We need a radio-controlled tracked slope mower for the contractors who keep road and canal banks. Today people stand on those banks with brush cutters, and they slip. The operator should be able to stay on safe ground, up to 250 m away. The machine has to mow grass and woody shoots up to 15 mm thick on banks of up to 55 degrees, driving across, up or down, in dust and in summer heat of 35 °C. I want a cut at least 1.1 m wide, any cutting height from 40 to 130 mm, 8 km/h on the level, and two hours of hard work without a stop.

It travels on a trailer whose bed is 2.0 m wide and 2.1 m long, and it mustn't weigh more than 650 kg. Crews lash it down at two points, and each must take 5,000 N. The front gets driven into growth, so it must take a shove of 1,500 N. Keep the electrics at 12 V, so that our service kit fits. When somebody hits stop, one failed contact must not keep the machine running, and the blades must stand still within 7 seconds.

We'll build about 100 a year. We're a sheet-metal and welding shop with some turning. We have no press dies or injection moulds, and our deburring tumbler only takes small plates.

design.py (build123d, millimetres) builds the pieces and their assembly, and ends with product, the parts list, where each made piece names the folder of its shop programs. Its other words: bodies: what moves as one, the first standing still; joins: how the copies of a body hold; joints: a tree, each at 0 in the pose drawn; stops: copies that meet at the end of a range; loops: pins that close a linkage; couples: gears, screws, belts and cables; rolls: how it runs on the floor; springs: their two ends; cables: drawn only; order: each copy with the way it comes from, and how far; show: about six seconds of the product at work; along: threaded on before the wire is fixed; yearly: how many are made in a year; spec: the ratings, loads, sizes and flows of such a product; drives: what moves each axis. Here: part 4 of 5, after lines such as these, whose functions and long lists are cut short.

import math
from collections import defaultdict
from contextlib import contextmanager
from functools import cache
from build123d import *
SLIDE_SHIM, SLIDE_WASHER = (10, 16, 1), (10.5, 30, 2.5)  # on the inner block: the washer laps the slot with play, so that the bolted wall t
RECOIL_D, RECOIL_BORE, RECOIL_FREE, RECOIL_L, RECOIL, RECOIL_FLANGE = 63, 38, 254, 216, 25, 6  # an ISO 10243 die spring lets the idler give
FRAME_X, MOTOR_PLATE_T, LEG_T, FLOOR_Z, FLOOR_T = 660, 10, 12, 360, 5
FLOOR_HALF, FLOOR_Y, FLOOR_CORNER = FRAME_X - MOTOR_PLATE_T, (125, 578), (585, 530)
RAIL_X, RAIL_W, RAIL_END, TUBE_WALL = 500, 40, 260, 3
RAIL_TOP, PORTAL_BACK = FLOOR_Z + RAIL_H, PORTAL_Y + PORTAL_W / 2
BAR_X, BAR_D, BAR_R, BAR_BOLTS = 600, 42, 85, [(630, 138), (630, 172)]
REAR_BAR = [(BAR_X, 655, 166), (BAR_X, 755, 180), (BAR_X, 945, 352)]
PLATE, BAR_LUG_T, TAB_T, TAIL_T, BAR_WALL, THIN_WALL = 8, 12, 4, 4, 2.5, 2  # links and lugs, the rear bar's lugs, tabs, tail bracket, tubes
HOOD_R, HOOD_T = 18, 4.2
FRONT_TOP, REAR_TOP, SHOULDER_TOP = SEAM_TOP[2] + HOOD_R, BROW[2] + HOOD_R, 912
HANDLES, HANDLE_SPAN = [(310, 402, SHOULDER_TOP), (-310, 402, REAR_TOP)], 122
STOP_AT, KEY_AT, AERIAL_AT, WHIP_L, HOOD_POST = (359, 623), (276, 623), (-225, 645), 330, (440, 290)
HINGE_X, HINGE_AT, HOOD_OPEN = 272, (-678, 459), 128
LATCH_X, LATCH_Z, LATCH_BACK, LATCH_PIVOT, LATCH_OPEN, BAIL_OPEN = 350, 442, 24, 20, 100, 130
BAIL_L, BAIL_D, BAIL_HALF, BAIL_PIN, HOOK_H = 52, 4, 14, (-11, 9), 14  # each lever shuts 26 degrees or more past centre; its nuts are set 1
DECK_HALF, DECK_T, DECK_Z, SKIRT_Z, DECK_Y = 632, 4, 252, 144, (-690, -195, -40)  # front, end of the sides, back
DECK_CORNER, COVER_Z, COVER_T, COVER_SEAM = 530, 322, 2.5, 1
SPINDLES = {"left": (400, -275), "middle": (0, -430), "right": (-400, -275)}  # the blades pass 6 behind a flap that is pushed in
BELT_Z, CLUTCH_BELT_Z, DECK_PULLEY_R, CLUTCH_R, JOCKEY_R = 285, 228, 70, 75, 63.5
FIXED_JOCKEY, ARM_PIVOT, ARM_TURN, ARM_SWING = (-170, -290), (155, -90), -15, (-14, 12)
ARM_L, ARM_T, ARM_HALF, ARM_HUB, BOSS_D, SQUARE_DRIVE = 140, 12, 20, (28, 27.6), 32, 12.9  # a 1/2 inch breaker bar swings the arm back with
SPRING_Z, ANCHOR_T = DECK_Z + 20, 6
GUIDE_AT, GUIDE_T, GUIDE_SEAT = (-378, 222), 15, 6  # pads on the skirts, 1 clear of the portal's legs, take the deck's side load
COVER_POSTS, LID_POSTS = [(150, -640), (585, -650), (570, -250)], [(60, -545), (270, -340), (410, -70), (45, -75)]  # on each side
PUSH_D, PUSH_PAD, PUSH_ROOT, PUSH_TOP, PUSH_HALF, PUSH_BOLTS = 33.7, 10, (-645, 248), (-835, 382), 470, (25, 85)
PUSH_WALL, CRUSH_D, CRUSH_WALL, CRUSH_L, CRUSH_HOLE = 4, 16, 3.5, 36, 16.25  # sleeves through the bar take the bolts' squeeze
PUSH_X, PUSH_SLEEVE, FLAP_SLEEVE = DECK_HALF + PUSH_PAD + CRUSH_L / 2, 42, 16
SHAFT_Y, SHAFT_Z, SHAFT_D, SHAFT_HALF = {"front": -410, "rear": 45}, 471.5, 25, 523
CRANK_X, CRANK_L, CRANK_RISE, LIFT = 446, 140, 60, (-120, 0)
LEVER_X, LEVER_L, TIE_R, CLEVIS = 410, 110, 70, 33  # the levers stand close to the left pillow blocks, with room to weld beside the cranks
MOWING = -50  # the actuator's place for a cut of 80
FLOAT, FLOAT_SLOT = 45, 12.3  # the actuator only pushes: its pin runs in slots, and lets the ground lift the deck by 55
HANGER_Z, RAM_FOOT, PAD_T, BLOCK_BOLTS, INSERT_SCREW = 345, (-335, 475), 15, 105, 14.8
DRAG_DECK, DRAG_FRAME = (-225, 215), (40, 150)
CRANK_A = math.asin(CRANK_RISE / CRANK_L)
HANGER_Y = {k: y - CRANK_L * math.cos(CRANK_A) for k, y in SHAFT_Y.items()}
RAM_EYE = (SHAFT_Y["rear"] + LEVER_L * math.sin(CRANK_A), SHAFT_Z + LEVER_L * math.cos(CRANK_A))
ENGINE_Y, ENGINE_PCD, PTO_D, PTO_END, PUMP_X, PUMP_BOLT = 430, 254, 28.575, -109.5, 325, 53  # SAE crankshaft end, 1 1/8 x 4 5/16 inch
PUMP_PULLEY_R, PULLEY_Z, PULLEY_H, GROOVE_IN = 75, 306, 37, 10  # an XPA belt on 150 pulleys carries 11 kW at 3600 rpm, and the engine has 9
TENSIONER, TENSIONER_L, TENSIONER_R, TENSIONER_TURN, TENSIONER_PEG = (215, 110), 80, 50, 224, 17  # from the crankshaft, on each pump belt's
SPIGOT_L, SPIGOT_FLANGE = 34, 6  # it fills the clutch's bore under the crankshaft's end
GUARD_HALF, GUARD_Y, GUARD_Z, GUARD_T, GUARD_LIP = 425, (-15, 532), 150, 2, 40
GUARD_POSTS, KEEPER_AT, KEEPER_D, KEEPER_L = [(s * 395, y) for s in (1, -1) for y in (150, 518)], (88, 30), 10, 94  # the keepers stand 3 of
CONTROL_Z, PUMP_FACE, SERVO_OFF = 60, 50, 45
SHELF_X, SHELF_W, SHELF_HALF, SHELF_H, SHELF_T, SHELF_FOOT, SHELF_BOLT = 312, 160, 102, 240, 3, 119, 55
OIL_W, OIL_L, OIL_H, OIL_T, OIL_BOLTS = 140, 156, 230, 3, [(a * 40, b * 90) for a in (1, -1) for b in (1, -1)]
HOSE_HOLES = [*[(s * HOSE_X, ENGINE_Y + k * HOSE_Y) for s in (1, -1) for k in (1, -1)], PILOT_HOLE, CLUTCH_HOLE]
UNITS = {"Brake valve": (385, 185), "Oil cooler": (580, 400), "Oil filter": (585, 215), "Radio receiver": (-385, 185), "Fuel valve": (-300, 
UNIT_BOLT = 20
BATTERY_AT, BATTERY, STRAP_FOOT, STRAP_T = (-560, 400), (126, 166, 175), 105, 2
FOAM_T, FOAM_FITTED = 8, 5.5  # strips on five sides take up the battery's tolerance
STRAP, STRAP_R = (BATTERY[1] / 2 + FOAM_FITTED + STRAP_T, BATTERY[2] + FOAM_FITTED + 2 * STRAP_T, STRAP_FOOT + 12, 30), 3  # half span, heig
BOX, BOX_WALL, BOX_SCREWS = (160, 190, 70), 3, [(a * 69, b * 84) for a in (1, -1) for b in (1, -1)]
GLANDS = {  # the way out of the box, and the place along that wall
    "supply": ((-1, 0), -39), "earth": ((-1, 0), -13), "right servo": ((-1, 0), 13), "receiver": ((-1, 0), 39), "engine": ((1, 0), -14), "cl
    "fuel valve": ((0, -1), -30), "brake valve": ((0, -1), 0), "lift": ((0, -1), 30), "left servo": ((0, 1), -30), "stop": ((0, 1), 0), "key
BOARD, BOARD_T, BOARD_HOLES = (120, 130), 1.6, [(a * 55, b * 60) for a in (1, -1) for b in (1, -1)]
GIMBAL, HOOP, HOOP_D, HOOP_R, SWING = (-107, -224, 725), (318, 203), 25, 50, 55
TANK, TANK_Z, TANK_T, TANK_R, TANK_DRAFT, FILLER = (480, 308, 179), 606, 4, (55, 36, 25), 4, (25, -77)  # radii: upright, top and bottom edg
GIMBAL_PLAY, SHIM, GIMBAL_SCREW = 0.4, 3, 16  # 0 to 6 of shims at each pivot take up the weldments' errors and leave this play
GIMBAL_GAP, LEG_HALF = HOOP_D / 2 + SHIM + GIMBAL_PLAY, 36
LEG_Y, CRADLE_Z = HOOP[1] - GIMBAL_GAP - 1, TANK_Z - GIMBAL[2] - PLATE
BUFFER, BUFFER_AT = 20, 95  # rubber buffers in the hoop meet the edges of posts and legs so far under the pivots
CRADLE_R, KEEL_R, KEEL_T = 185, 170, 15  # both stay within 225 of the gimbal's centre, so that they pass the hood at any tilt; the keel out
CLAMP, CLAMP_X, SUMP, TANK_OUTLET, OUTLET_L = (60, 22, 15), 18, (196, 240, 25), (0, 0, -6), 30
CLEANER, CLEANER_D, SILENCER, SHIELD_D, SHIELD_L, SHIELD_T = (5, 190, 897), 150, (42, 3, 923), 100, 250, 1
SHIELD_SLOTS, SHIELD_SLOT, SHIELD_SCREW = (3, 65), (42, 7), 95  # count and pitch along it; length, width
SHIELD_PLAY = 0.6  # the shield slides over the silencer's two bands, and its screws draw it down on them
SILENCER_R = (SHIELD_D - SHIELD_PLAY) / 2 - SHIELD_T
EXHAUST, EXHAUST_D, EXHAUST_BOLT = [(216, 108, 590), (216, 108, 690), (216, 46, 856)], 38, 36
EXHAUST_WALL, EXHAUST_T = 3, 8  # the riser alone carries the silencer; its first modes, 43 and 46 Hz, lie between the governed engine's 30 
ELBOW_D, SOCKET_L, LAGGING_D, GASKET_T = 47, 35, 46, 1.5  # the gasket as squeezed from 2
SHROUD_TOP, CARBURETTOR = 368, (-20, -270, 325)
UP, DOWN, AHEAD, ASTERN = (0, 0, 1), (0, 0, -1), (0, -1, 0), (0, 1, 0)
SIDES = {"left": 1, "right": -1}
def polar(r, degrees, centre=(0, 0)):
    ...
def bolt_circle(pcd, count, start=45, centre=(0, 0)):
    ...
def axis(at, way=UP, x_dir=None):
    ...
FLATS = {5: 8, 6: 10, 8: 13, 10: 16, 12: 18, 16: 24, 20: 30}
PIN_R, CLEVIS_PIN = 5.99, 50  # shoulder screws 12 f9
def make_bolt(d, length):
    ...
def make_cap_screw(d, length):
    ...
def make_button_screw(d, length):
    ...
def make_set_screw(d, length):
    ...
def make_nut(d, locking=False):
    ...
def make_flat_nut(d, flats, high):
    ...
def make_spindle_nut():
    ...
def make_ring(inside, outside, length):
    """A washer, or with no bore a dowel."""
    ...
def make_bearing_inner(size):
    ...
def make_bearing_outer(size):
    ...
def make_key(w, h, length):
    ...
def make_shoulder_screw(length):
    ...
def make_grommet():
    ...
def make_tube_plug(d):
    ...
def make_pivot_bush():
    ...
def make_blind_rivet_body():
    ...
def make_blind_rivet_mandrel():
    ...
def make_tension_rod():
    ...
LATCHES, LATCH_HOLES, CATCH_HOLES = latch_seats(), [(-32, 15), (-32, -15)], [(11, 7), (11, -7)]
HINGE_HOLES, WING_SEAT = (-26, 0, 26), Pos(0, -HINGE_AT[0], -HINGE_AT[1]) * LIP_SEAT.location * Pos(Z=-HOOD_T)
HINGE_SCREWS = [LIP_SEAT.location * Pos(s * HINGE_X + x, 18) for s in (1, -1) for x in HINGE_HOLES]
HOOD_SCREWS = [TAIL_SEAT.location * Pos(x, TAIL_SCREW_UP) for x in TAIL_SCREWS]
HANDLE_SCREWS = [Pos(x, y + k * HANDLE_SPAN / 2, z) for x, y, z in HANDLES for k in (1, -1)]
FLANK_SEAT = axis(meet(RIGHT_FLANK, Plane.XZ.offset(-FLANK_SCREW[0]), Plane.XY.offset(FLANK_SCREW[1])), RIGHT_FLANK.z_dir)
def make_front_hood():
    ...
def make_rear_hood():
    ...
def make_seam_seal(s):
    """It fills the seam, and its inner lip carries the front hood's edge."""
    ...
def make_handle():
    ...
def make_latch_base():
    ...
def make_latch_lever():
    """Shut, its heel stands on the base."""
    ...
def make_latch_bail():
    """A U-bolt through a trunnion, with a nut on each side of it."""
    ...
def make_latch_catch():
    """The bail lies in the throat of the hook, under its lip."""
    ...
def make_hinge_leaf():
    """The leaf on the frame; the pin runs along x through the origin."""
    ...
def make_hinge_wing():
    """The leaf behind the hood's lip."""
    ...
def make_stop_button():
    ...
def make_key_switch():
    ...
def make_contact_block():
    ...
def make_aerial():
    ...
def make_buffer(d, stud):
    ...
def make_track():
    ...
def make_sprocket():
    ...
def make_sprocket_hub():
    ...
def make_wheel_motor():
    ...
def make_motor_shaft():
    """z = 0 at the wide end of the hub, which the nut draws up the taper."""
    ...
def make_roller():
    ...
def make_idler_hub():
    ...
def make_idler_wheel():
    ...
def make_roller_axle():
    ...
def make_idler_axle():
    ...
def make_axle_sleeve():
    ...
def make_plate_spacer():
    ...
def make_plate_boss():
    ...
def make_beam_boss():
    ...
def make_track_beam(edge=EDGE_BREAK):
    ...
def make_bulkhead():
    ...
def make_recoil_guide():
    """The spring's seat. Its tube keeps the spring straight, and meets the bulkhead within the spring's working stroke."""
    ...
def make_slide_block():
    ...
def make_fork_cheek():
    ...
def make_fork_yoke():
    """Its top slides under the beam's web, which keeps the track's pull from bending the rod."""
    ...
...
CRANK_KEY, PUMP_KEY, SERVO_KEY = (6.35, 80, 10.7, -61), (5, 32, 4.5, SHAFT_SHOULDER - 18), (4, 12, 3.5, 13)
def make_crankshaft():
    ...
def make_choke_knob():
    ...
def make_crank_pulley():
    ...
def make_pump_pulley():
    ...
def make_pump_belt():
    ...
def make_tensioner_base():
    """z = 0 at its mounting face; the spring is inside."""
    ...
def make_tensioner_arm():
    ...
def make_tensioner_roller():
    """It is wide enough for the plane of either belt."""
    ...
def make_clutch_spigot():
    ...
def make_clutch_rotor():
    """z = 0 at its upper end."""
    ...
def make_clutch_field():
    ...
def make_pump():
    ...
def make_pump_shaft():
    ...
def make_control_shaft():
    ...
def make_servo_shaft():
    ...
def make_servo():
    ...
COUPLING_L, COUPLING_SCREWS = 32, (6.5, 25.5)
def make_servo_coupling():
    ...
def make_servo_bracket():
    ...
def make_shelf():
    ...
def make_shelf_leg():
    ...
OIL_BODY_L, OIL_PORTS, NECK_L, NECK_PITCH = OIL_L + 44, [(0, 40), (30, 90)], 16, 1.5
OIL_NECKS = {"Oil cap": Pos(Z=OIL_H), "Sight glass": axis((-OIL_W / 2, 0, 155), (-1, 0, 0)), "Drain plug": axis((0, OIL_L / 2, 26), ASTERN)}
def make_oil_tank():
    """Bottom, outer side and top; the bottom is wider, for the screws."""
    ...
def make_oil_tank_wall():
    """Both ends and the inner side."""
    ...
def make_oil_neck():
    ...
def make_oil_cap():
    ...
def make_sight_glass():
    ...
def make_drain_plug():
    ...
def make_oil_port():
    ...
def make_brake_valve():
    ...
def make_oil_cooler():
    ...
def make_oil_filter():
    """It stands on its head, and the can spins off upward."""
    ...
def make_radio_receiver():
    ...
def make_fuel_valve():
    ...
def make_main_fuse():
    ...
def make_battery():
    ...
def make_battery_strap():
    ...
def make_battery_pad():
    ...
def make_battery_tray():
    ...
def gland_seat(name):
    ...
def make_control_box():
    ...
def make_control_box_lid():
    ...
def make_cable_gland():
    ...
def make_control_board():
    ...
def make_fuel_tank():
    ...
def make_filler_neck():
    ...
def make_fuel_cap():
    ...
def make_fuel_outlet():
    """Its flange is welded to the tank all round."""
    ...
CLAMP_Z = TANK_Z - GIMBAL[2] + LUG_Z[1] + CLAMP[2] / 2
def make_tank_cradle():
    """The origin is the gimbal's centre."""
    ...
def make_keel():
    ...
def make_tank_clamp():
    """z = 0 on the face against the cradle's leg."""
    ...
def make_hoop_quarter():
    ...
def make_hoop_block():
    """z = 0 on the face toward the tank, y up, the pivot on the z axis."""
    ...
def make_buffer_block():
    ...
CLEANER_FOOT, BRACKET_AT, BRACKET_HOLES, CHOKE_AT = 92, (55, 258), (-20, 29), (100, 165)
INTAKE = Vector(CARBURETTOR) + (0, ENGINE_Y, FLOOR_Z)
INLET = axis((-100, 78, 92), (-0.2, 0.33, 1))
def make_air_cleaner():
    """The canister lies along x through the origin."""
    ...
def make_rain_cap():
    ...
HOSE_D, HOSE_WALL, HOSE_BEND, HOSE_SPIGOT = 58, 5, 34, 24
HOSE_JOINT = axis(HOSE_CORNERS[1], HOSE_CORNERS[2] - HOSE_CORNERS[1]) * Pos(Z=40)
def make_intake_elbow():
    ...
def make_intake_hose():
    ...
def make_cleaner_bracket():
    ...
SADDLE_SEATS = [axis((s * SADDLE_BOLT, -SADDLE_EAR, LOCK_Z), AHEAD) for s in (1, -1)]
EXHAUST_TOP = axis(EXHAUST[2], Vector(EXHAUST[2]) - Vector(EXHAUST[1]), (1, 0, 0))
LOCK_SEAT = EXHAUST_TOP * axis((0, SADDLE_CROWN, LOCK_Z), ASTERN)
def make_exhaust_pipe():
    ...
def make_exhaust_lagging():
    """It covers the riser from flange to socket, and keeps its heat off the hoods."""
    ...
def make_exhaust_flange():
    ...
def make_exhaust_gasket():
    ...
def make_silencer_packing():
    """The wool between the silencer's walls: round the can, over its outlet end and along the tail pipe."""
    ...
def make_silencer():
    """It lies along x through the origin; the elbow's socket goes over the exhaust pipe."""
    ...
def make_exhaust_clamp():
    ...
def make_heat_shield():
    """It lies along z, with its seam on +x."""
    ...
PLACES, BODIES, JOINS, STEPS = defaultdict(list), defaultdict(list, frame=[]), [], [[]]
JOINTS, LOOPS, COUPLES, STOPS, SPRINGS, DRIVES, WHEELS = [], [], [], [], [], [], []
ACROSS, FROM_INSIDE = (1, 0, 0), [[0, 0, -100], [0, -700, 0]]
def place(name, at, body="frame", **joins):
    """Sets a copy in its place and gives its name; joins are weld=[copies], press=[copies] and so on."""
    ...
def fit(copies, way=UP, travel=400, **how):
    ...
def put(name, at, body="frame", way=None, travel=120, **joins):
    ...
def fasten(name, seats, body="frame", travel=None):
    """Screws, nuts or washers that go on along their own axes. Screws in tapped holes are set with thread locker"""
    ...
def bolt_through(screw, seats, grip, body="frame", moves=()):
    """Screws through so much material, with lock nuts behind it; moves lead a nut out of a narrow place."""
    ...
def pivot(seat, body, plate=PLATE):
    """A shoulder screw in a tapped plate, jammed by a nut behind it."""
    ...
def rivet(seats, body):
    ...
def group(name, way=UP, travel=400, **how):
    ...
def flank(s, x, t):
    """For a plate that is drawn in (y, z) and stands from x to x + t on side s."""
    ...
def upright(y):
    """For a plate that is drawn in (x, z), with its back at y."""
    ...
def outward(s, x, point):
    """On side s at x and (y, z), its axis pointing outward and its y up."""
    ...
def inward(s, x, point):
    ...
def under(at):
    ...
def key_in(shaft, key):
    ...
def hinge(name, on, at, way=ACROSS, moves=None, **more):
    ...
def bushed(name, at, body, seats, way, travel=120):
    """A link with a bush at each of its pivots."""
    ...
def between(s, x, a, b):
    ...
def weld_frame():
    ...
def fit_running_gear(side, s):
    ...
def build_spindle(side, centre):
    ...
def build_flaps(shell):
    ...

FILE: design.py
def build_deck():
    shell = put("Deck shell", Pos(), "deck")
    put("Deck back", Pos(), "deck", DOWN, weld=[shell])
    for at in SPINDLES.values():
        put("Doubler", Pos(*at, DECK_Z), "deck", weld=[shell])
    for s in (1, -1):
        put("Front lug", flank(s, CRANK_X, PLATE), "deck", UP, weld=[shell])
        put("Rear lug", flank(s, CRANK_X, PLATE), "deck", UP, weld=[shell])
        put("Deck boss", outward(s, DECK_HALF + PLATE - BOSS_L, DRAG_DECK), "deck", weld=[shell])
        put("Push bracket", flank(s, DECK_HALF, PUSH_PAD), "deck", (s, 0, 0), weld=[shell])
        put("Skid", Pos(s * (DECK_HALF - DECK_T), 0, 0), "deck", DOWN, weld=[shell])
        for x, y in COVER_POSTS + LID_POSTS:
            put("Cover post", Pos(s * x, y, DECK_Z), "deck", weld=[shell])
    put("Deck boss", Pos(*ARM_PIVOT, ARM_Z - 1 - BOSS_L), "deck", weld=[shell])
    put("Deck boss", Pos(*FIXED_JOCKEY, DECK_Z), "deck", weld=[shell])
    arm_stop = put("Deck boss", ARM_AT * Rot(Z=ARM_SWING[0]) * Pos(-ARM_HALF - BOSS_D / 2, -ARM_L / 2, DECK_Z - ARM_Z), "deck", weld=[shell])
    put("Spring anchor", SPRING_ENDS[1] * upright(ANCHOR_T / 2), "deck", UP, weld=[shell])
    for s in (1, -1):
        put("Guide pad", outward(s, DECK_HALF, GUIDE_AT), "deck")
        bolt_through("Cap screw M8x20", [outward(s, DECK_HALF + GUIDE_SEAT, GUIDE_AT)], GUIDE_SEAT + DECK_T, "deck")
    pulleys = {f"{side} blade": build_spindle(side, at) for side, at in SPINDLES.items()}
    at = ARM_AT
    with group("jockey arm", UP, 120):
        arm = put("Jockey arm", at, "jockey arm")
        hub = put("Arm hub", at, "jockey arm", weld=[arm])
        put("Spring anchor", SPRING_ENDS[0] * Rot(Y=180) * upright(ANCHOR_T / 2), "jockey arm", AHEAD, weld=[arm])
        for seat in (at * Pos(Z=-1), under(at * Pos(Z=ARM_HUB[1] + 1))):
            put("Pivot bush", seat, "jockey arm", -seat.z_axis.direction, 30, press=[hub])
    put("Arm screw", at * Pos(Z=-1), "deck")
    hinge("jockey arm", "deck", at.position, UP, range=list(ARM_SWING))  # on the run that leaves the clutch: it takes up 42 of stretch, and is levered back to change the belt
    STOPS.append({"joint": "jockey arm", "at": ARM_SWING[0], "between": [arm, arm_stop]})
    for body, carrier, at in (("fixed jockey", "deck", FIXED_JOCKEY), ("sprung jockey", "jockey arm", SPRUNG_JOCKEY)):
        pulleys[body] = fit([place("Jockey hub", Pos(*at, JOCKEY_Z), carrier), place("Jockey wheel", Pos(*at, JOCKEY_Z), body)], UP, 100)[1]
        fasten("Bolt M10x40", [Pos(*at, JOCKEY_Z + 28)], carrier)
        hinge(body, carrier, (*at, BELT_Z), UP)
    spring = put("Belt spring", SPRING_ENDS[1] * axis((0, 0, 0), ACROSS, ASTERN), "deck", UP)  # its hooks go through the anchors' holes
    SPRINGS.append({"copy": spring, "from": ["deck", list(SPRING_ENDS[1].position)], "to": ["jockey arm", list(SPRING_ENDS[0].position)]})
    belt = fit([place("Deck belt", Pos(), "deck")], in_place="wound")[0]
    for joint, pulley in pulleys.items():  # with the clutch engaged; switched off, it parts the belt from the crankshaft and brakes it
        COUPLES.append({"follows": joint, "drive": "crankshaft", "between": [pulley, "Clutch rotor-1"], "belt": belt, **({"crossed": True} if "jockey" in joint else {})})
    for side, s in SIDES.items():
        put(f"{side.title()} belt cover", Pos(), "deck", travel=200)
        put("Belt lid", Pos(Z=COVER_Z - COVER_T) if s > 0 else Pos(Z=COVER_Z) * Rot(Y=180), "deck", UP)
        fasten("Button screw M8x16", [Pos(s * x, y, COVER_Z) for x, y in COVER_POSTS + LID_POSTS], "deck")
    build_flaps(shell)
    leg = Vector(0, *PUSH_TOP) - Vector(0, *PUSH_ROOT)
    with group("push bar", (0, -1, 1), 250):
        bar = put("Push bar", outward(1, -PUSH_HALF, PUSH_TOP), "deck")
        put("Push bar stay", flank(1, -PLATE / 2, PLATE), "deck", travel=520, weld=[bar])
        for s in (1, -1):
            end = put("Push bar end", axis((s * PUSH_X, *PUSH_ROOT), Vector(s, 0, 0).cross(leg), (s, 0, 0)), "deck", (s, 0, 0), weld=[bar])
            for along in PUSH_BOLTS:
                put("Crush sleeve", outward(s, PUSH_X - CRUSH_L / 2, on_push_bar(along)), "deck", weld=[end])
            put("Push bar plug", axis((s * PUSH_X, *PUSH_ROOT), -leg), "deck", travel=20, press=[end])
    fasten("Bolt M8x45", [outward(s, PUSH_X + CRUSH_L / 2, on_push_bar(at)) for s in (1, -1) for at in PUSH_BOLTS], "deck")
    for side, s in SIDES.items():
        seat = outward(s, DECK_HALF + PLATE, DRAG_DECK)
        bushed("Drag link", between(s, DECK_HALF + PLATE + 1, DRAG_DECK, DRAG_FRAME), f"{side} drag link", [seat, inward(s, FLOOR_HALF, DRAG_FRAME)], (s, 0, 0))
        put("Pivot screw", seat, "deck")


def fit_lift():
    lean = math.degrees(CRANK_A)
    ties = {end: polar(TIE_R, 90 - lean, (y, SHAFT_Z)) for end, y in SHAFT_Y.items()}
    for end, y in SHAFT_Y.items():
        body = f"{end} shaft"
        with group(body):
            shaft = put("Lift shaft", outward(1, -SHAFT_HALF, (y, SHAFT_Z)), body)
            for name, x in {"front": [("Tie lever", LEVER_X)], "rear": [("Lift lever", LEVER_X - CLEVIS - PLATE), ("Lift lever", LEVER_X)]}[end]:
                lever = put(name, flank(1, x, PLATE) * Pos(y, SHAFT_Z) * Rot(Z=90 - lean), body, travel=260, weld=[shaft])
            for s in (1, -1):
                put("Lift crank", flank(s, CRANK_X, PLATE) * Pos(y, SHAFT_Z) * Rot(Z=180 - lean), body, (s, 0, 0), weld=[shaft])
            for s in (1, -1):
                seat = outward(s, RAIL_X, (y, SHAFT_Z))
                fit([place("Pillow block", Pos(s * RAIL_X, y, RAIL_TOP + PAD_T)), place("Pillow block insert", seat, body),
                     place("Grub screw", seat * axis((0, SHAFT_D / 2 + 5, INSERT_SCREW), ASTERN), body)], (s, 0, 0), 80)
        feet = [Pos(s * RAIL_X, y + k * BLOCK_BOLTS / 2, RAIL_TOP + PAD_T + 15) for s in (1, -1) for k in (1, -1)]
        fasten("Washer M10", feet)
        fasten("Bolt M10x30", [foot * Pos(Z=2) for foot in feet])
        hinge(body, "frame", (0, y, SHAFT_Z))
    seats = [outward(1, LEVER_X + PLATE, at) for at in ties.values()]
    bushed("Tie rod", between(1, LEVER_X + PLATE + 1, *ties.values()), "tie rod", seats, UP)
    for end, seat in zip(ties, seats):
        pivot(seat, f"{end} shaft")
    hinge("tie rod", "rear shaft", seats[1].position)
    LOOPS.append({"between": ["tie rod", "front shaft"], "at": list(seats[0].position), "axis": list(ACROSS)})

    x, stroke = LEVER_X - CLEVIS / 2, Vector(0, *RAM_EYE) - Vector(0, *RAM_FOOT)
    ram = fit([place("Lift actuator", axis((x, *RAM_FOOT), stroke, (-1, 0, 0)), "actuator"), place("Lift actuator rod", axis((x, *RAM_EYE), stroke, (-1, 0, 0)), "actuator rod")], UP, 200)
    for at, body in ((RAM_FOOT, "frame"), (RAM_EYE, "float pin")):
        pin = put("Clevis screw", outward(1, x - CLEVIS_PIN / 2, at), body, travel=75)
        fasten("Washer M10", [inward(1, x - CLEVIS_PIN / 2, at)], body)
        fasten("Lock nut M10", [inward(1, x - CLEVIS_PIN / 2 - 2, at)], body)
    reach = [math.dist(RAM_FOOT, polar(LEVER_L, 90 - math.degrees(math.asin((CRANK_RISE + mm) / CRANK_L)), (SHAFT_Y["rear"], SHAFT_Z))) - stroke.length for mm in LIFT]
    hinge("actuator", "frame", (x, *RAM_FOOT))
    JOINTS.append({"name": "lift", "type": "slide", "on": "actuator", "moves": "actuator rod", "at": [x, *RAM_EYE], "axis": list(stroke.normalized()), "range": [round(mm, 1) for mm in reach], "after": {"float.slide": 0}})
    JOINTS.append({"name": "float", "type": "turn-slide", "on": "rear shaft", "moves": "float pin", "at": [x, *RAM_EYE], "axis": [0, *polar(1, 180 - lean)], "about": list(ACROSS), "range": [0, FLOAT], "after": {"lift": MOWING}, "holds_by": "load"})
    STOPS.extend({"joint": "float.slide", "at": mm, "between": [pin, lever]} for mm in (0, FLOAT))
    LOOPS.append({"between": ["actuator rod", "float pin"], "at": [x, *RAM_EYE], "axis": list(ACROSS)})
    DRIVES.append({"joint": "lift", "by": ram, "rated": 3500, "peak": 4500, "speed": 12, "brake": True})

    with group("deck", DOWN, 500):
        build_deck()
    for side, s in SIDES.items():
        pivot(inward(s, FLOOR_HALF, DRAG_FRAME), "frame", MOTOR_PLATE_T)
        hinge(f"{side} drag link", "frame", (s * FLOOR_HALF, *DRAG_FRAME))
        if s > 0:
            hinge("deck", "left drag link", (DECK_HALF, *DRAG_DECK))
        else:
            LOOPS.append({"between": ["right drag link", "deck"], "at": [-DECK_HALF, *DRAG_DECK], "axis": list(ACROSS)})
        for end, y in HANGER_Y.items():
            body, eyes = f"{side} {end} hanger", [(y, SHAFT_Z + CRANK_RISE), (y, HANGER_Z)]
            top, bottom = (outward(s, CRANK_X + PLATE, at) for at in eyes)
            bushed("Hanger", between(s, CRANK_X + PLATE + 1, *eyes), body, [top, bottom], UP, 250)
            pivot(top, f"{end} shaft")
            pivot(bottom, "deck")
            hinge(body, f"{end} shaft", top.position)
            LOOPS.append({"between": [body, "deck"], "at": list(bottom.position), "axis": list(ACROSS)})


def fit_pump(side, s, crank_pulley):
    at, body, swash = Pos(s * PUMP_X, ENGINE_Y, FLOOR_Z) * Rot(Z=90 - 90 * s), f"{side} pump", f"{side} swash plate"
    control, servo = (at * axis((PUMP_FACE + x, 0, CONTROL_Z), (k, 0, 0), (0, k, 0)) for x, k in ((0, 1), (SERVO_OFF, -1)))
    fit([place("Pump", at), place("Pump shaft", at, body), place("Pump control shaft", control, swash)], UP, 120)
    feet = [under(at * Pos(0, k * PUMP_BOLT, -FLOOR_T)) for k in (1, -1)]
    fasten("Washer M10", feet)
    fasten("Bolt M10x20", [foot * Pos(Z=2) for foot in feet])
    put("Key 5x5x32", key_in(at, PUMP_KEY), body, travel=20)
    end = at * Pos(Z=PULLEY_Z - FLOOR_Z)
    pulley = put("Pump pulley", under(end * Pos(Z=PULLEY_H)) if s > 0 else end, body, DOWN, 50)
    fasten("End washer M6", [under(end)], body)
    fasten("Bolt M6x16", [under(end * Pos(Z=-4))], body)
    arm, roller = f"{side} pump tensioner", f"{side} pump jockey"
    base = Pos(0, ENGINE_Y, FLOOR_Z - FLOOR_T) * Rot(Z=90 - 90 * s) * Pos(TENSIONER) * Rot(Z=TENSIONER_TURN)
    unit = fit([place("Tensioner base", base), place("Tensioner arm", base, arm), place("Tensioner roller", base * Pos(TENSIONER_L, 0), roller)], DOWN, 80)
    fasten("Bolt M10x25", [base * Pos(Z=FLOOR_T)])
    belt = fit([place("Pump belt", Pos(0, ENGINE_Y, PULLEY_Z + (PULLEY_H - GROOVE_IN if s > 0 else GROOVE_IN)) * Rot(Z=90 - 90 * s))], in_place="wound")[0]
    coupling = control * Pos(Z=(SERVO_OFF - COUPLING_L) / 2)
    put("Key 4x4x12", key_in(control, SERVO_KEY), swash, travel=20)
    put("Servo coupling", coupling, swash, travel=40)
    with group(f"{side} servo", (s, 0, 0), 55):
        drive = fit([place("Servo", servo), place("Servo shaft", servo * Rot(Z=180), swash)])
        put("Key 4x4x12", key_in(servo * Rot(Z=180), SERVO_KEY), swash, travel=20)
        put("Servo bracket", control * Rot(Z=90), way=(-s, 0, 0), travel=55)
        bolt_through("Cap screw M5x14", [under(servo * Pos(0, k * 24, -4)) for k in (1, -1)], 4 + SHELF_T)
    fasten("Bolt M6x12", [control * Pos(k * 45, 0, 3) for k in (1, -1)])
    fasten("Set screw M5x6", [coupling * axis((0, 12, z), ASTERN) for z in COUPLING_SCREWS], swash)
    hinge(body, "frame", at.position, UP)
    hinge(swash, "frame", control.position, range=[-18, 18])
    hinge(arm, "frame", base.position, UP, range=[-25, 22], holds_by=unit[:2])  # it gives 22 of slack to fit the belt, and takes up 20
    hinge(roller, arm, (base * Pos(TENSIONER_L, 0, -30)).position, UP)
    COUPLES.append({"follows": body, "drive": "crankshaft", "between": [pulley, crank_pulley], "belt": belt})
    COUPLES.append({"follows": roller, "drive": "crankshaft", "between": [unit[2], crank_pulley], "belt": belt, "crossed": True})
    DRIVES.append({"joint": swash, "by": drive, "rated": 12, "peak": 20, "speed": 90})


def fit_oil_tank(at):
    with group("oil tank"):
        tank = put("Oil tank", at)
        wall = put("Oil tank wall", at, way=(-1, 0, 0), travel=180, weld=[tank])
        for name, seat in OIL_NECKS.items():
            put("Oil neck", at * seat, weld=[tank if name == "Oil cap" else wall])
        for point in OIL_PORTS:
            put("Oil port", at * outward(1, OIL_W / 2, point), weld=[tank])
        for name, seat in OIL_NECKS.items():
            fasten(name, [at * seat * Pos(Z=NECK_L)])
    bolt_through("Bolt M6x16", [at * Pos(*p, OIL_T) for p in OIL_BOLTS], OIL_T + SHELF_T)


def fit_control_box(at):
    put("Control box", at)
    fasten("Bolt M6x12", [under(at * Pos(*p, -SHELF_T)) for p in BOX_SCREWS])  # into blind threads, outside the seal
    fasten("Cable gland", [at * gland_seat(name) for name in GLANDS])
    fasten("Gland nut", [under(at * gland_seat(name) * Pos(Z=-BOX_WALL)) for name in GLANDS])
    put("Control board", at * Pos(Z=12))
    fasten("Cap screw M3x8", [at * Pos(*p, 12 + BOARD_T) for p in BOARD_HOLES])
    put("Control box lid", at * Pos(Z=BOX[2]))
    fasten("Cap screw M4x12", [at * Pos(*p, BOX[2] + 5) for p in BOX_SCREWS])


def fit_power():
    for point in HOSE_HOLES:
        put("Grommet", Pos(*point, FLOOR_Z), travel=20, snap=["Engine plate-1"])
    at = Pos(0, ENGINE_Y, FLOOR_Z)
    engine = fit([place("Engine", at), place("Engine shroud", at), place("Crankshaft", at, "crankshaft")], UP, 500)
    fasten("Bolt M10x25", [under(at * Pos(*p, -FLOOR_T)) for p in bolt_circle(ENGINE_PCD, 4)])
    fasten("Choke knob", [at * Pos(*CHOKE_AT, SHROUD_TOP)])
    put("Crankshaft key", key_in(at, CRANK_KEY), "crankshaft", travel=20)
    top = Pos(0, ENGINE_Y, PULLEY_Z)
    pulley = put("Crank pulley", top, "crankshaft", DOWN, 150)
    for side, s in SIDES.items():
        fit_pump(side, s, pulley)
    hinge("crankshaft", "frame", at.position, DOWN)  # clockwise from above
    DRIVES.append({"joint": "crankshaft", "by": [engine[0], engine[2]], "rated": 49, "peak": 54, "speed": 21600})
    for name, point in UNITS.items():
        put(name, Pos(*point, FLOOR_Z), travel=200)
        fasten("Bolt M6x16", [under(Pos(point[0] + k * UNIT_BOLT, point[1], FLOOR_Z - FLOOR_T)) for k in (1, -1)])
    at = Pos(*BATTERY_AT, FLOOR_Z)
    for s in (1, -1):
        put("Battery pad", at * axis((s * (BATTERY[0] / 2 + FOAM_FITTED), 0, 20), (s, 0, 0), UP), way=UP, glue=["Battery tray-1"])
    put("Battery", at * Pos(Z=STRAP_T), travel=250)
    with group("battery strap", UP, 250):
        strap = put("Battery strap", at)
        for seat in (Pos(Z=STRAP[1] - STRAP_T), *[axis((0, s * (STRAP[0] - STRAP_T), 90), (0, s, 0), ACROSS) for s in (1, -1)]):
            put("Battery pad", at * seat, way=DOWN, travel=200, glue=[strap])
    for side, s in SIDES.items():
        at = Pos(s * SHELF_X, ENGINE_Y, FLOOR_Z)
        with group(f"{side} shelf", UP, 450):
            top = put("Shelf", at * Pos(Z=SHELF_H - SHELF_T))
            for turn in (0, 180):
                put("Shelf leg", at * Rot(Z=turn), way=DOWN, weld=[top])
            (fit_oil_tank if s > 0 else fit_control_box)(at * Pos(Z=SHELF_H))
    for points, foot in ((FLOOR_BOLTS[:8], SHELF_T), (FLOOR_BOLTS[8:], STRAP_T)):
        bolt_through("Bolt M8x20", [Pos(*p, FLOOR_Z + foot) for p in points], foot + FLOOR_T)


def fit_clutch():
    top = Pos(0, ENGINE_Y, PULLEY_Z)
    fit([place("Clutch field", top), place("Clutch rotor", top, "crankshaft")], DOWN, 120)
    end = Pos(0, ENGINE_Y, CLUTCH_BELT_Z - 14)
    put("Clutch spigot", end, "crankshaft", DOWN)
    fasten("Bolt M12x70", [under(end * Pos(Z=-SPIGOT_FLANGE))], "crankshaft")


def fit_belly_guard():
    with group("belly guard", DOWN, 150):
        guard = put("Belly guard", Pos(Z=GUARD_Z - GUARD_T))
        for s in (1, -1):
            put("Belt keeper", Pos(s * KEEPER_AT[0], ENGINE_Y + KEEPER_AT[1], GUARD_Z), weld=[guard])
    fasten("Button screw M8x16", [under(Pos(*at, GUARD_Z - GUARD_T)) for at in GUARD_POSTS])


def fit_engine_top():
    foot = Pos(*BRACKET_AT, FLOOR_Z + SHROUD_TOP)
    put("Cleaner bracket", foot)
    fasten("Bolt M6x16", [foot * Pos(x, BRACKET_HOLES[0], 3) for x in (25, -25)])
    put("Exhaust gasket", Pos(EXHAUST[0]) * Pos(Z=-GASKET_T))
    with group("exhaust pipe"):
        riser = put("Exhaust pipe", Pos())
        put("Exhaust flange", Pos(EXHAUST[0]), way=DOWN, weld=[riser])
        fit([place("Exhaust lagging", Pos(), tie=[riser])], in_place="wound")
    fasten("Cap screw M8x20", [Pos(EXHAUST[0]) * Pos(k * EXHAUST_BOLT, 0, EXHAUST_T) for k in (1, -1)])


def fit_silencer():
    with group("silencer", EXHAUST_TOP.z_axis.direction, 120):
        fit([place("Silencer", Pos(SILENCER), clamp=["Exhaust pipe-1"]), place("Silencer packing", Pos(SILENCER))])
        put("Heat shield", Pos(Z=-SHIELD_PLAY / 2) * axis(SILENCER, ACROSS, DOWN), way=(-1, 0, 0), travel=500)
        fasten("Button screw M5x8", [Pos(SILENCER) * Pos(x, 0, SILENCER_R + SHIELD_T) for x in (SHIELD_SCREW, -SHIELD_SCREW)])
    fasten("Button screw M5x8", [LOCK_SEAT])
    put("Exhaust clamp", EXHAUST_TOP, way=-EXHAUST_TOP.y_axis.direction, travel=50, clamp=["Exhaust pipe-1"])
    fasten("Bolt M8x25", [EXHAUST_TOP * seat for seat in SADDLE_SEATS])

def fit_intake():
    with group("air cleaner"):
        cleaner = put("Air cleaner", Pos(CLEANER))
        with group("intake hose", (-1, 0, 0), 60):
            hose = put("Intake hose", Pos(), press=["Engine shroud-1"])
            for at in (under(HOSE_JOINT * Pos(Z=16)), under(Pos(INTAKE) * Pos(Z=16))):
                put("Hose clip", at, travel=25, clamp=[hose])
            elbow = put("Intake elbow", Pos(), way=-HOSE_JOINT.z_axis.direction, travel=40, press=[cleaner, hose])
            put("Hose clip", axis(Vector(CLEANER) - (128, 0, 0), ACROSS), travel=25, clamp=[elbow])
    bolt_through("Bolt M6x16", [Pos(BRACKET_AT[0] + x, BRACKET_AT[1] + BRACKET_HOLES[1], CLEANER[2] - CLEANER_FOOT + 5) for x in (25, -25)], 5 + SHELF_T, moves=[(0, 400, 30)])
    with group("rain cap", INLET.z_axis.direction, 60):
        cap = put("Rain cap", Pos(CLEANER) * INLET, press=[cleaner])
        put("Cap clip", under(Pos(CLEANER) * INLET * Pos(Z=-6)), travel=25, clamp=[cap])


def fit_tank(posts):
    centre, tank = Pos(GIMBAL), Pos(*GIMBAL[:2], TANK_Z)
    pitch = [centre * inward(s, HOOP[0] - HOOP_D / 2, (0, 0)) for s in (1, -1)]
    roll = [centre * axis((0, s * (HOOP[1] - HOOP_D / 2), 0), (0, -s, 0), (s, 0, 0)) for s in (1, -1)]
    seats, buffers = (pitch[0], roll[0], pitch[1], roll[1]), {}
    for seat, upright_post in zip(pitch, posts):
        put("Pivot bush", seat * Pos(Z=SHIM + GIMBAL_PLAY), "frame", -seat.z_axis.direction, 30, press=[upright_post])
    with group("hoop", UP, 200):
        blocks, quarters = [place("Hoop block", seat, "hoop") for seat in seats], []
        fit(blocks[:1])
        for k, turn in enumerate((Rot(), Rot(Y=180), Rot(Z=180), Rot(X=180))):
            quarters.append(put("Hoop quarter", centre * turn, "hoop", UP, weld=[blocks[k], blocks[(k + 1) % 4]]))
            if k < 3:
                fit([blocks[k + 1]], UP, 120)
        for k, seat in enumerate(seats):
            for s, quarter in ((1, quarters[k - 1]), (-1, quarters[k])):
                at = seat * Rot(Z=s * SWING) * axis((s * (LEG_HALF + BUFFER), -BUFFER_AT, BUFFER / 2), (-s, 0, 0), UP)
                put("Buffer block", at, "hoop", seat.z_axis.direction, 40, weld=[quarter])
                buffers[k, s] = put("Gimbal buffer", at, "hoop", travel=25)
    for seat in pitch:
        put("Gimbal shims", seat, "hoop", UP, 60)
        put("Gimbal screw", seat, "hoop", travel=45)
    with group("cradle", UP, 250):
        cradle = put("Tank cradle", centre, "tank")
        put("Keel", tank * Pos(Z=-PLATE - KEEL_T), "tank", DOWN, weld=[cradle])
        for seat in roll:
            put("Pivot bush", seat * Pos(Z=SHIM + GIMBAL_PLAY), "tank", -seat.z_axis.direction, 30, press=[cradle])
    for seat in roll:
        put("Gimbal shims", seat, "hoop", UP, 60)
        put("Gimbal screw", seat, "hoop", travel=45)
    with group("fuel tank", UP, 300):
        shell = put("Fuel tank", tank, "tank")
        put("Fuel outlet", tank * axis(TANK_OUTLET, DOWN), "tank", travel=12, weld=[shell])
        put("Filler neck", tank * Pos(*FILLER, TANK[2]), "tank", travel=20, weld=[shell])
    fasten("Fuel cap", [tank * Pos(*FILLER, TANK[2] + 4)], "tank", 60)
    for s in (1, -1):
        at = centre * axis((0, s * (LEG_Y - PLATE), CLAMP_Z), (0, -s, 0), ACROSS)
        fit([place("Tank clamp", at, "tank")], path=[[0, 0, 5], [50, 0, 0], [0, 0, 200]])
        for name, out in (("Washer M6", 0), ("Bolt M6x20", 1.6)):
            fasten(name, [under(at * Pos(x, 0, -PLATE - out)) for x in (CLAMP_X, -CLAMP_X)], "tank")
    for k, (joint, on, way, body, edge) in enumerate((("tank pitch", "frame", ACROSS, "hoop", posts[0]), ("tank roll", "hoop", AHEAD, "tank", cradle))):
        hinge(joint, on, GIMBAL, way, body, range=[-SWING, SWING], holds_by="load")
        STOPS.extend({"joint": joint, "at": s * SWING, "between": [buffers[k, s], edge]} for s in (1, -1))


def fit_hoods():
    fasten("Hood buffer", [Pos(s * HOOD_POST[0], HOOD_POST[1], REAR_TOP - HOOD_T - BUFFER) for s in (1, -1)])
    with group("rear hood", path=[[0, 48, 0], [0, 0, 800]]):
        rear = put("Rear hood", Pos())
        for at in HANDLES:
            put("Handle", Pos(at))
        fasten("Large washer M8", [under(at * Pos(Z=-HOOD_T)) for at in HANDLE_SCREWS])
        fasten("Button screw M8x16", [under(at * Pos(Z=-HOOD_T - 2)) for at in HANDLE_SCREWS])
        for head, contacts, at in (("Stop button", "Stop contacts", STOP_AT), ("Key switch", "Key switch contacts", KEY_AT)):
            put(head, Pos(*at, REAR_TOP))
            fit([place(contacts, Pos(*at, REAR_TOP - HOOD_T))], path=FROM_INSIDE)
        put("Aerial", Pos(*AERIAL_AT, REAR_TOP))
        fit([place("Lock nut M10", under(Pos(*AERIAL_AT, REAR_TOP - HOOD_T)))], path=FROM_INSIDE)
    fasten("Large washer M8", HOOD_SCREWS)
    fasten("Button screw M8x20", [at * Pos(Z=2) for at in HOOD_SCREWS])
    seals = [put(f"{side.title()} seam seal", Pos(), way=(s, 0, 1), glue=[rear]) for side, s in SIDES.items()]
    for s in (1, -1):
        at = Pos(s * HINGE_X, *HINGE_AT)
        fit([place("Hinge leaf", at), place("Hinge wing", at, "front hood")], UP, 100)
        fasten("Cap screw M5x8", [at * Pos(x, 32, -1) for x in HINGE_HOLES[::2]])
    with group("front hood", path=[[0, -3, 22], [0, -70, 70], [0, -20, 52], [0, -900, 0]]):
        front = put("Front hood", Pos(), "front hood")
        bolt_through("Button screw M5x16", [FLANK_SEAT], HOOD_T, "front hood")
    bolt_through("Button screw M5x16", HINGE_SCREWS, HOOD_T + 3, "front hood", [(-120, 0, 0), (0, 0, -45), (0, -300, 0)])
    opened = {}
    for k, (base, catch, rise) in enumerate(LATCHES, 1):
        hook = put("Latch catch", catch, "front hood", travel=30)
        rivet([catch * Pos(*at, 1.5) for at in CATCH_HOLES], "front hood")
        lever, bail, pin = f"latch {k}", f"bail {k}", base * Pos(BAIL_PIN[0], 0, BAIL_PIN[1])
        parts = fit([place("Latch base", base), place("Latch lever", base, lever), place("Latch bail", pin * Rot(Y=-rise), bail)], path=[list(catch.x_axis.direction * 6), list(catch.z_axis.direction * 60)])
        rivet([base * Pos(*at, 1.5) for at in LATCH_HOLES], "frame")
        opened[bail] = BAIL_OPEN
        hinge(lever, "frame", (base * Pos(Z=LATCH_PIVOT)).position, base.y_axis.direction, range=[0, LATCH_OPEN], after={bail: BAIL_OPEN}, holds_by=[parts[2], hook])
        hinge(bail, lever, pin.position, -base.y_axis.direction, slack=True)
    hinge("front hood", "frame", (0, *HINGE_AT), range=[0, HOOD_OPEN], after=opened, holds_by=[parts[2], hook])
    STOPS.extend([{"joint": "front hood", "at": 0, "between": [front, seals[0]]}, {"joint": "front hood", "at": HOOD_OPEN, "between": [front, "Push bar stay-1"]}])


def fit_rear_bar():
    face = BAR_X - BAR_D / 2
    with group("rear bar", ASTERN):
        bar = put("Rear bar", Pos())
        for s in (1, -1):
            put("Bar ear", flank(s, face - PLATE, PLATE), way=(-s, 0, 0), weld=[bar])
            put("Rear bar plug", axis((s * BAR_X, *REAR_BAR[0][1:]), Vector(REAR_BAR[0]) - REAR_BAR[1]), travel=20, press=[bar])
    fasten("Bolt M12x20", [outward(s, face, at) for s in (1, -1) for at in BAR_BOLTS])


gimbal_posts = weld_frame()
fit_power()
for track_side, sign in SIDES.items():
    fit_running_gear(track_side, sign)
fit_clutch()
fit_lift()
fit_belly_guard()
fit_tank(gimbal_posts)
fit_engine_top()
fit_silencer()
fit_intake()
fit_hoods()
fit_rear_bar()


def copies(name, piece):
    return [at * piece for at in PLACES[name]]


if __name__ == "__main__":
    assembly = Compound(children=[
        *copies("Engine plate", make_engine_plate()),  # Engine plate
        *copies("Motor plate", make_motor_plate()),  # Motor plate
        *copies("Tail beam", make_tail_beam()),  # Tail beam
        *copies("Rail", make_rail()),  # Rail
        *copies("Tank beam", make_tank_beam()),  # Tank beam
        *copies("Portal beam", make_portal_beam()),  # Portal beam
        *copies("Left portal leg", make_portal_leg(1)),  # Left portal leg
        *copies("Nose arm", make_nose_arm()),  # Nose arm
        *copies("Bar lug", make_bar_lug()),  # Bar lug
        *copies("Bearing pad", make_bearing_pad()),  # Bearing pad
        *copies("Hood post", make_hood_post()),  # Hood post
        *copies("Right portal leg", make_portal_leg(-1)),  # Right portal leg
        *copies("Nose tube", make_nose_tube()),  # Nose tube
        *copies("Hinge pad", make_hinge_pad()),  # Hinge pad
        *copies("Ram lug", make_ram_lug()),  # Ram lug
        *copies("Tail bracket", make_tail_bracket()),  # Tail bracket
        *copies("Clutch stop", make_clutch_stop()),  # Clutch stop
        *copies("Guard post", make_guard_post()),  # Guard post
        *copies("Belly guard", make_belly_guard()),  # Belly guard
        *copies("Belt keeper", make_belt_keeper()),  # Belt keeper
        *copies("Battery tray", make_battery_tray()),  # Battery tray
        *copies("Gimbal post", make_gimbal_post()),  # Gimbal post
        *copies("Post rib", make_post_rib()),  # Post rib
        *copies("Grommet", make_grommet()),  # Grommet
        *copies("Engine", make_engine()),  # Engine
        *copies("Engine shroud", make_engine_shroud()),  # Engine shroud
        *copies("Crankshaft", make_crankshaft()),  # Crankshaft
        *copies("Choke knob", make_choke_knob()),  # Choke knob
        *copies("Crankshaft key", make_key(6.35, 6.35, CRANK_KEY[1])),  # Crankshaft key
        *copies("Crank pulley", make_crank_pulley()),  # Crank pulley
        *copies("Pump", make_pump()),  # Pump
        *copies("Pump shaft", make_pump_shaft()),  # Pump shaft
        *copies("Pump control shaft", make_control_shaft()),  # Pump control shaft
        *copies("Pump pulley", make_pump_pulley()),  # Pump pulley
        *copies("Pump belt", make_pump_belt()),  # Pump belt
        *copies("Tensioner base", make_tensioner_base()),  # Tensioner base
        *copies("Tensioner arm", make_tensioner_arm()),  # Tensioner arm
        *copies("Tensioner roller", make_tensioner_roller()),  # Tensioner roller
        *copies("Servo coupling", make_servo_coupling()),  # Servo coupling
        *copies("Servo", make_servo()),  # Servo
        *copies("Servo shaft", make_servo_shaft()),  # Servo shaft
        *copies("Servo bracket", make_servo_bracket()),  # Servo bracket
        *copies("Brake valve", make_brake_valve()),  # Brake valve
        *copies("Oil cooler", make_oil_cooler()),  # Oil cooler
        *copies("Oil filter", make_oil_filter()),  # Oil filter
        *copies("Radio receiver", make_radio_receiver()),  # Radio receiver
        *copies("Fuel valve", make_fuel_valve()),  # Fuel valve
        *copies("Main fuse", make_main_fuse()),  # Main fuse
        *copies("Battery pad", make_battery_pad()),  # Battery pad
        *copies("Battery", make_battery()),  # Battery
        *copies("Battery strap", make_battery_strap()),  # Battery strap
        *copies("Shelf", make_shelf()),  # Shelf
        *copies("Shelf leg", make_shelf_leg()),  # Shelf leg
        *copies("Oil tank", make_oil_tank()),  # Oil tank
        *copies("Oil tank wall", make_oil_tank_wall()),  # Oil tank wall
        *copies("Oil neck", make_oil_neck()),  # Oil neck
        *copies("Oil port", make_oil_port()),  # Oil port
        *copies("Oil cap", make_oil_cap()),  # Oil cap
        *copies("Sight glass", make_sight_glass()),  # Sight glass
        *copies("Drain plug", make_drain_plug()),  # Drain plug
        *copies("Control box", make_control_box()),  # Control box
        *copies("Cable gland", make_cable_gland()),  # Cable gland
        *copies("Gland nut", make_flat_nut(16, 19, 2.8)),  # Gland nut
        *copies("Control board", make_control_board()),  # Control board
        *copies("Control box lid", make_control_box_lid()),  # Control box lid
        *copies("Wheel motor", make_wheel_motor()),  # Wheel motor
        *copies("Wheel motor shaft", make_motor_shaft()),  # Wheel motor shaft
        *copies("Sprocket hub", make_sprocket_hub()),  # Sprocket hub
        *copies("Hub nut", make_nut(20, True)),  # Hub nut
        *copies("Sprocket", make_sprocket()),  # Sprocket
        *copies("Track beam", make_track_beam()),  # Track beam
        *copies("Bulkhead", make_bulkhead()),  # Bulkhead
        *copies("Beam boss", make_beam_boss()),  # Beam boss
        *copies("Plate boss", make_plate_boss()),  # Plate boss
        *copies("Tension rod", make_tension_rod()),  # Tension rod
        *copies("Recoil spring", make_ring(RECOIL_BORE, RECOIL_D, RECOIL_L)),  # Recoil spring
        *copies("Recoil guide", make_recoil_guide()),  # Recoil guide
        *copies("Slide block", make_slide_block()),  # Slide block
        *copies("Fork yoke", make_fork_yoke()),  # Fork yoke
        *copies("Fork cheek", make_fork_cheek()),  # Fork cheek
        *copies("Idler hub", make_idler_hub()),  # Idler hub
        *copies("Idler wheel", make_idler_wheel()),  # Idler wheel
        *copies("Idler axle", make_idler_axle()),  # Idler axle
        *copies("Axle sleeve", make_axle_sleeve()),  # Axle sleeve
        *copies("Roller", make_roller()),  # Roller
        *copies("Roller axle", make_roller_axle()),  # Roller axle
        *copies("Track", make_track()),  # Track
        *copies("Plate spacer", make_plate_spacer()),  # Plate spacer
        *copies("Side plate", make_side_plate()),  # Side plate
        *copies("Sprocket cover", make_sprocket_cover()),  # Sprocket cover
        *copies("Lashing ring", make_lashing_ring()),  # Lashing ring
        *copies("Clutch field", make_clutch_field()),  # Clutch field
        *copies("Clutch rotor", make_clutch_rotor()),  # Clutch rotor
        *copies("Clutch spigot", make_clutch_spigot()),  # Clutch spigot
        *copies("Lift shaft", make_lift_shaft()),  # Lift shaft
        *copies("Lift lever", make_lift_lever()),  # Lift lever
        *copies("Tie lever", make_tie_lever()),  # Tie lever
        *copies("Lift crank", make_lift_crank()),  # Lift crank
        *copies("Pillow block", make_pillow_block()),  # Pillow block
        *copies("Pillow block insert", make_pillow_insert()),  # Pillow block insert
        *copies("Grub screw", make_set_screw(6, 5)),  # Grub screw
        *copies("Tie rod", make_tie_rod()),  # Tie rod
        *copies("Pivot bush", make_pivot_bush()),  # Pivot bush
        *copies("Pivot screw", make_shoulder_screw(10)),  # Pivot screw
        *copies("Lift actuator", make_ram_case()),  # Lift actuator
        *copies("Lift actuator rod", make_ram_rod()),  # Lift actuator rod
        *copies("Clevis screw", make_shoulder_screw(CLEVIS_PIN)),  # Clevis screw
        *copies("Deck shell", make_deck_shell()),  # Deck shell
        *copies("Deck back", make_deck_back()),  # Deck back
        *copies("Skid", make_skid()),  # Skid
        *copies("Doubler", make_doubler()),  # Doubler
        *copies("Front lug", make_front_lug()),  # Front lug
        *copies("Rear lug", make_rear_lug()),  # Rear lug
        *copies("Deck boss", make_deck_boss()),  # Deck boss
        *copies("Push bracket", make_push_bracket()),  # Push bracket
        *copies("Cover post", make_cover_post()),  # Cover post
        *copies("Spring anchor", make_spring_anchor()),  # Spring anchor
        *copies("Guide pad", make_guide_pad()),  # Guide pad
        *copies("Spindle housing", make_spindle_housing()),  # Spindle housing
        *copies("Spindle", make_spindle()),  # Spindle
        *copies("Spindle spacer", make_spindle_spacer()),  # Spindle spacer
        *copies("Deck pulley", make_deck_pulley()),  # Deck pulley
        *copies("Spindle nut", make_spindle_nut()),  # Spindle nut
        *copies("Blade", make_blade()),  # Blade
        *copies("Blade dish", make_blade_dish()),  # Blade dish
        *copies("Jockey arm", make_jockey_arm()),  # Jockey arm
        *copies("Arm hub", make_arm_hub()),  # Arm hub
        *copies("Arm screw", make_shoulder_screw(30)),  # Arm screw
        *copies("Jockey hub", make_jockey_hub()),  # Jockey hub
        *copies("Jockey wheel", make_jockey_wheel()),  # Jockey wheel
        *copies("Belt spring", make_belt_spring()),  # Belt spring
        *copies("Deck belt", make_deck_belt()),  # Deck belt
        *copies("Left belt cover", make_belt_cover(1)),  # Left belt cover
        *copies("Right belt cover", make_belt_cover(-1)),  # Right belt cover
        *copies("Belt lid", make_belt_lid()),  # Belt lid
        *copies("Flap rail", make_flap_rail()),  # Flap rail
        *copies("Rail arm", make_rail_arm()),  # Rail arm
        *copies("Rod tab", make_rod_tab()),  # Rod tab
        *copies("End plate", make_end_plate()),  # End plate
        *copies("Flap", make_flap()),  # Flap
        *copies("Flap sleeve", make_flap_sleeve()),  # Flap sleeve
        *copies("Flap rod", make_flap_rod()),  # Flap rod
        *copies("Push bar", make_push_bar()),  # Push bar
        *copies("Push bar stay", make_push_bar_stay()),  # Push bar stay
        *copies("Push bar end", make_push_bar_end()),  # Push bar end
        *copies("Crush sleeve", make_crush_sleeve()),  # Crush sleeve
        *copies("Push bar plug", make_tube_plug(PUSH_D)),  # Push bar plug
        *copies("Drag link", make_drag_link()),  # Drag link
        *copies("Hanger", make_hanger()),  # Hanger
        *copies("Hoop block", make_hoop_block()),  # Hoop block
        *copies("Hoop quarter", make_hoop_quarter()),  # Hoop quarter
        *copies("Buffer block", make_buffer_block()),  # Buffer block
        *copies("Gimbal buffer", make_buffer(BUFFER, 6)),  # Gimbal buffer
        *copies("Gimbal shims", make_ring(12, 18, SHIM)),  # Gimbal shims
        *copies("Gimbal screw", make_shoulder_screw(GIMBAL_SCREW)),  # Gimbal screw
        *copies("Tank cradle", make_tank_cradle()),  # Tank cradle
        *copies("Keel", make_keel()),  # Keel
        *copies("Fuel tank", make_fuel_tank()),  # Fuel tank
        *copies("Fuel outlet", make_fuel_outlet()),  # Fuel outlet
        *copies("Filler neck", make_filler_neck()),  # Filler neck
        *copies("Fuel cap", make_fuel_cap()),  # Fuel cap
        *copies("Tank clamp", make_tank_clamp()),  # Tank clamp
        *copies("Cleaner bracket", make_cleaner_bracket()),  # Cleaner bracket
        *copies("Exhaust gasket", make_exhaust_gasket()),  # Exhaust gasket
        *copies("Exhaust pipe", make_exhaust_pipe()),  # Exhaust pipe
        *copies("Exhaust flange", make_exhaust_flange()),  # Exhaust flange
        *copies("Exhaust lagging", make_exhaust_lagging()),  # Exhaust lagging
        *copies("Air cleaner", make_air_cleaner()),  # Air cleaner
        *copies("Intake elbow", make_intake_elbow()),  # Intake elbow
        *copies("Intake hose", make_intake_hose()),  # Intake hose
        *copies("Hose clip", make_ring(HOSE_D, HOSE_D + 2, 12)),  # Hose clip
        *copies("Rain cap", make_rain_cap()),  # Rain cap
        *copies("Cap clip", make_ring(66, 68, 12)),  # Cap clip
        *copies("Silencer", make_silencer()),  # Silencer
        *copies("Silencer packing", make_silencer_packing()),  # Silencer packing
        *copies("Heat shield", make_heat_shield()),  # Heat shield
        *copies("Exhaust clamp", make_exhaust_clamp()),  # Exhaust clamp
        *copies("Hood buffer", make_buffer(30, 8)),  # Hood buffer
        *copies("Rear hood", make_rear_hood()),  # Rear hood
        *copies("Handle", make_handle()),  # Handle
        *copies("Stop button", make_stop_button()),  # Stop button
        *copies("Stop contacts", make_contact_block()),  # Stop contacts
        *copies("Key switch", make_key_switch()),  # Key switch
        *copies("Key switch contacts", make_contact_block()),  # Key switch contacts
        *copies("Aerial", make_aerial()),  # Aerial
        *copies("Left seam seal", make_seam_seal(1)),  # Left seam seal
        *copies("Right seam seal", make_seam_seal(-1)),  # Right seam seal
        *copies("Hinge leaf", make_hinge_leaf()),  # Hinge leaf
        *copies("Hinge wing", make_hinge_wing()),  # Hinge wing
        *copies("Front hood", make_front_hood()),  # Front hood
        *copies("Latch catch", make_latch_catch()),  # Latch catch
        *copies("Blind rivet", make_blind_rivet_body()),  # Blind rivet
        *copies("Rivet mandrel", make_blind_rivet_mandrel()),  # Rivet mandrel
        *copies("Latch base", make_latch_base()),  # Latch base
        *copies("Latch lever", make_latch_lever()),  # Latch lever
        *copies("Latch bail", make_latch_bail()),  # Latch bail
        *copies("Rear bar", make_rear_bar()),  # Rear bar
        *copies("Bar ear", make_bar_ear()),  # Bar ear
        *copies("Rear bar plug", make_tube_plug(BAR_D)),  # Rear bar plug
        *copies("Bearing 6204 inner", make_bearing_inner(6204)),  # Bearing 6204 inner
        *copies("Bearing 6204 outer", make_bearing_outer(6204)),  # Bearing 6204 outer
        *copies("Bearing 6205 inner", make_bearing_inner(6205)),  # Bearing 6205 inner
        *copies("Bearing 6205 outer", make_bearing_outer(6205)),  # Bearing 6205 outer
        *copies("Bolt M10x20", make_bolt(10, 20)),  # Bolt M10x20
        *copies("Bolt M10x25", make_bolt(10, 25)),  # Bolt M10x25
        *copies("Bolt M10x30", make_bolt(10, 30)),  # Bolt M10x30
        *copies("Bolt M10x35", make_bolt(10, 35)),  # Bolt M10x35
        *copies("Bolt M10x40", make_bolt(10, 40)),  # Bolt M10x40
        *copies("Bolt M12x20", make_bolt(12, 20)),  # Bolt M12x20
        *copies("Bolt M12x25", make_bolt(12, 25)),  # Bolt M12x25
        *copies("Bolt M12x30", make_bolt(12, 30)),  # Bolt M12x30
        *copies("Bolt M12x70", make_bolt(12, 70)),  # Bolt M12x70
        *copies("Bolt M6x12", make_bolt(6, 12)),  # Bolt M6x12
        *copies("Bolt M6x16", make_bolt(6, 16)),  # Bolt M6x16
        *copies("Bolt M6x20", make_bolt(6, 20)),  # Bolt M6x20
        *copies("Bolt M8x20", make_bolt(8, 20)),  # Bolt M8x20
        *copies("Bolt M8x25", make_bolt(8, 25)),  # Bolt M8x25
        *copies("Bolt M8x45", make_bolt(8, 45)),  # Bolt M8x45
        *copies("Button screw M10x16", make_button_screw(10, 16)),  # Button screw M10x16
        *copies("Button screw M10x25", make_button_screw(10, 25)),  # Button screw M10x25
        *copies("Button screw M10x35", make_button_screw(10, 35)),  # Button screw M10x35
        *copies("Button screw M5x16", make_button_screw(5, 16)),  # Button screw M5x16
        *copies("Button screw M5x8", make_button_screw(5, 8)),  # Button screw M5x8
        *copies("Button screw M8x16", make_button_screw(8, 16)),  # Button screw M8x16
        *copies("Button screw M8x20", make_button_screw(8, 20)),  # Button screw M8x20
        *copies("Cap screw M3x8", make_cap_screw(3, 8)),  # Cap screw M3x8
        *copies("Cap screw M4x12", make_cap_screw(4, 12)),  # Cap screw M4x12
        *copies("Cap screw M5x14", make_cap_screw(5, 14)),  # Cap screw M5x14
        *copies("Cap screw M5x8", make_cap_screw(5, 8)),  # Cap screw M5x8
        *copies("Cap screw M8x20", make_cap_screw(8, 20)),  # Cap screw M8x20
        *copies("Dowel 8x14", make_ring(0, 8, 14)),  # Dowel 8x14
        *copies("End washer M6", make_ring(6.4, 25, 4)),  # End washer M6
        *copies("Key 10x8x50", make_key(10, 8, 50)),  # Key 10x8x50
        *copies("Key 4x4x12", make_key(4, 4, 12)),  # Key 4x4x12
        *copies("Key 5x5x32", make_key(5, 5, 32)),  # Key 5x5x32
        *copies("Key 8x7x28", make_key(8, 7, 28)),  # Key 8x7x28
        *copies("Slide shim", make_ring(*SLIDE_SHIM)),  # Slide shim
        *copies("Large washer M10", make_ring(*SLIDE_WASHER)),  # Large washer M10
        *copies("Large washer M8", make_ring(8.4, 24, 2)),  # Large washer M8
        *copies("Lock nut M10", make_nut(10, True)),  # Lock nut M10
        *copies("Lock nut M5", make_nut(5, True)),  # Lock nut M5
        *copies("Lock nut M6", make_nut(6, True)),  # Lock nut M6
        *copies("Lock nut M8", make_nut(8, True)),  # Lock nut M8
        *copies("Nut M16", make_nut(16)),  # Nut M16
        *copies("Set screw M5x6", make_set_screw(5, 6)),  # Set screw M5x6
        *copies("Thin nut M10", make_flat_nut(10, FLATS[10], 5)),  # Thin nut M10
        *copies("Washer M10", make_ring(10.5, 20, 2)),  # Washer M10
        *copies("Washer M20", make_ring(21, 37, 3)),  # Washer M20
        *copies("Washer M6", make_ring(6.4, 12, 1.6)),  # Washer M6
        *copies("Weld nut M8", make_flat_nut(8, 14, 6.5)),  # Weld nut M8
    ])

GREY, RED, ORANGE, BLACK, ZINC = "#33383d paint", "#b8202a paint", "#f28a35 plastic", "black plastic", "zinc steel"
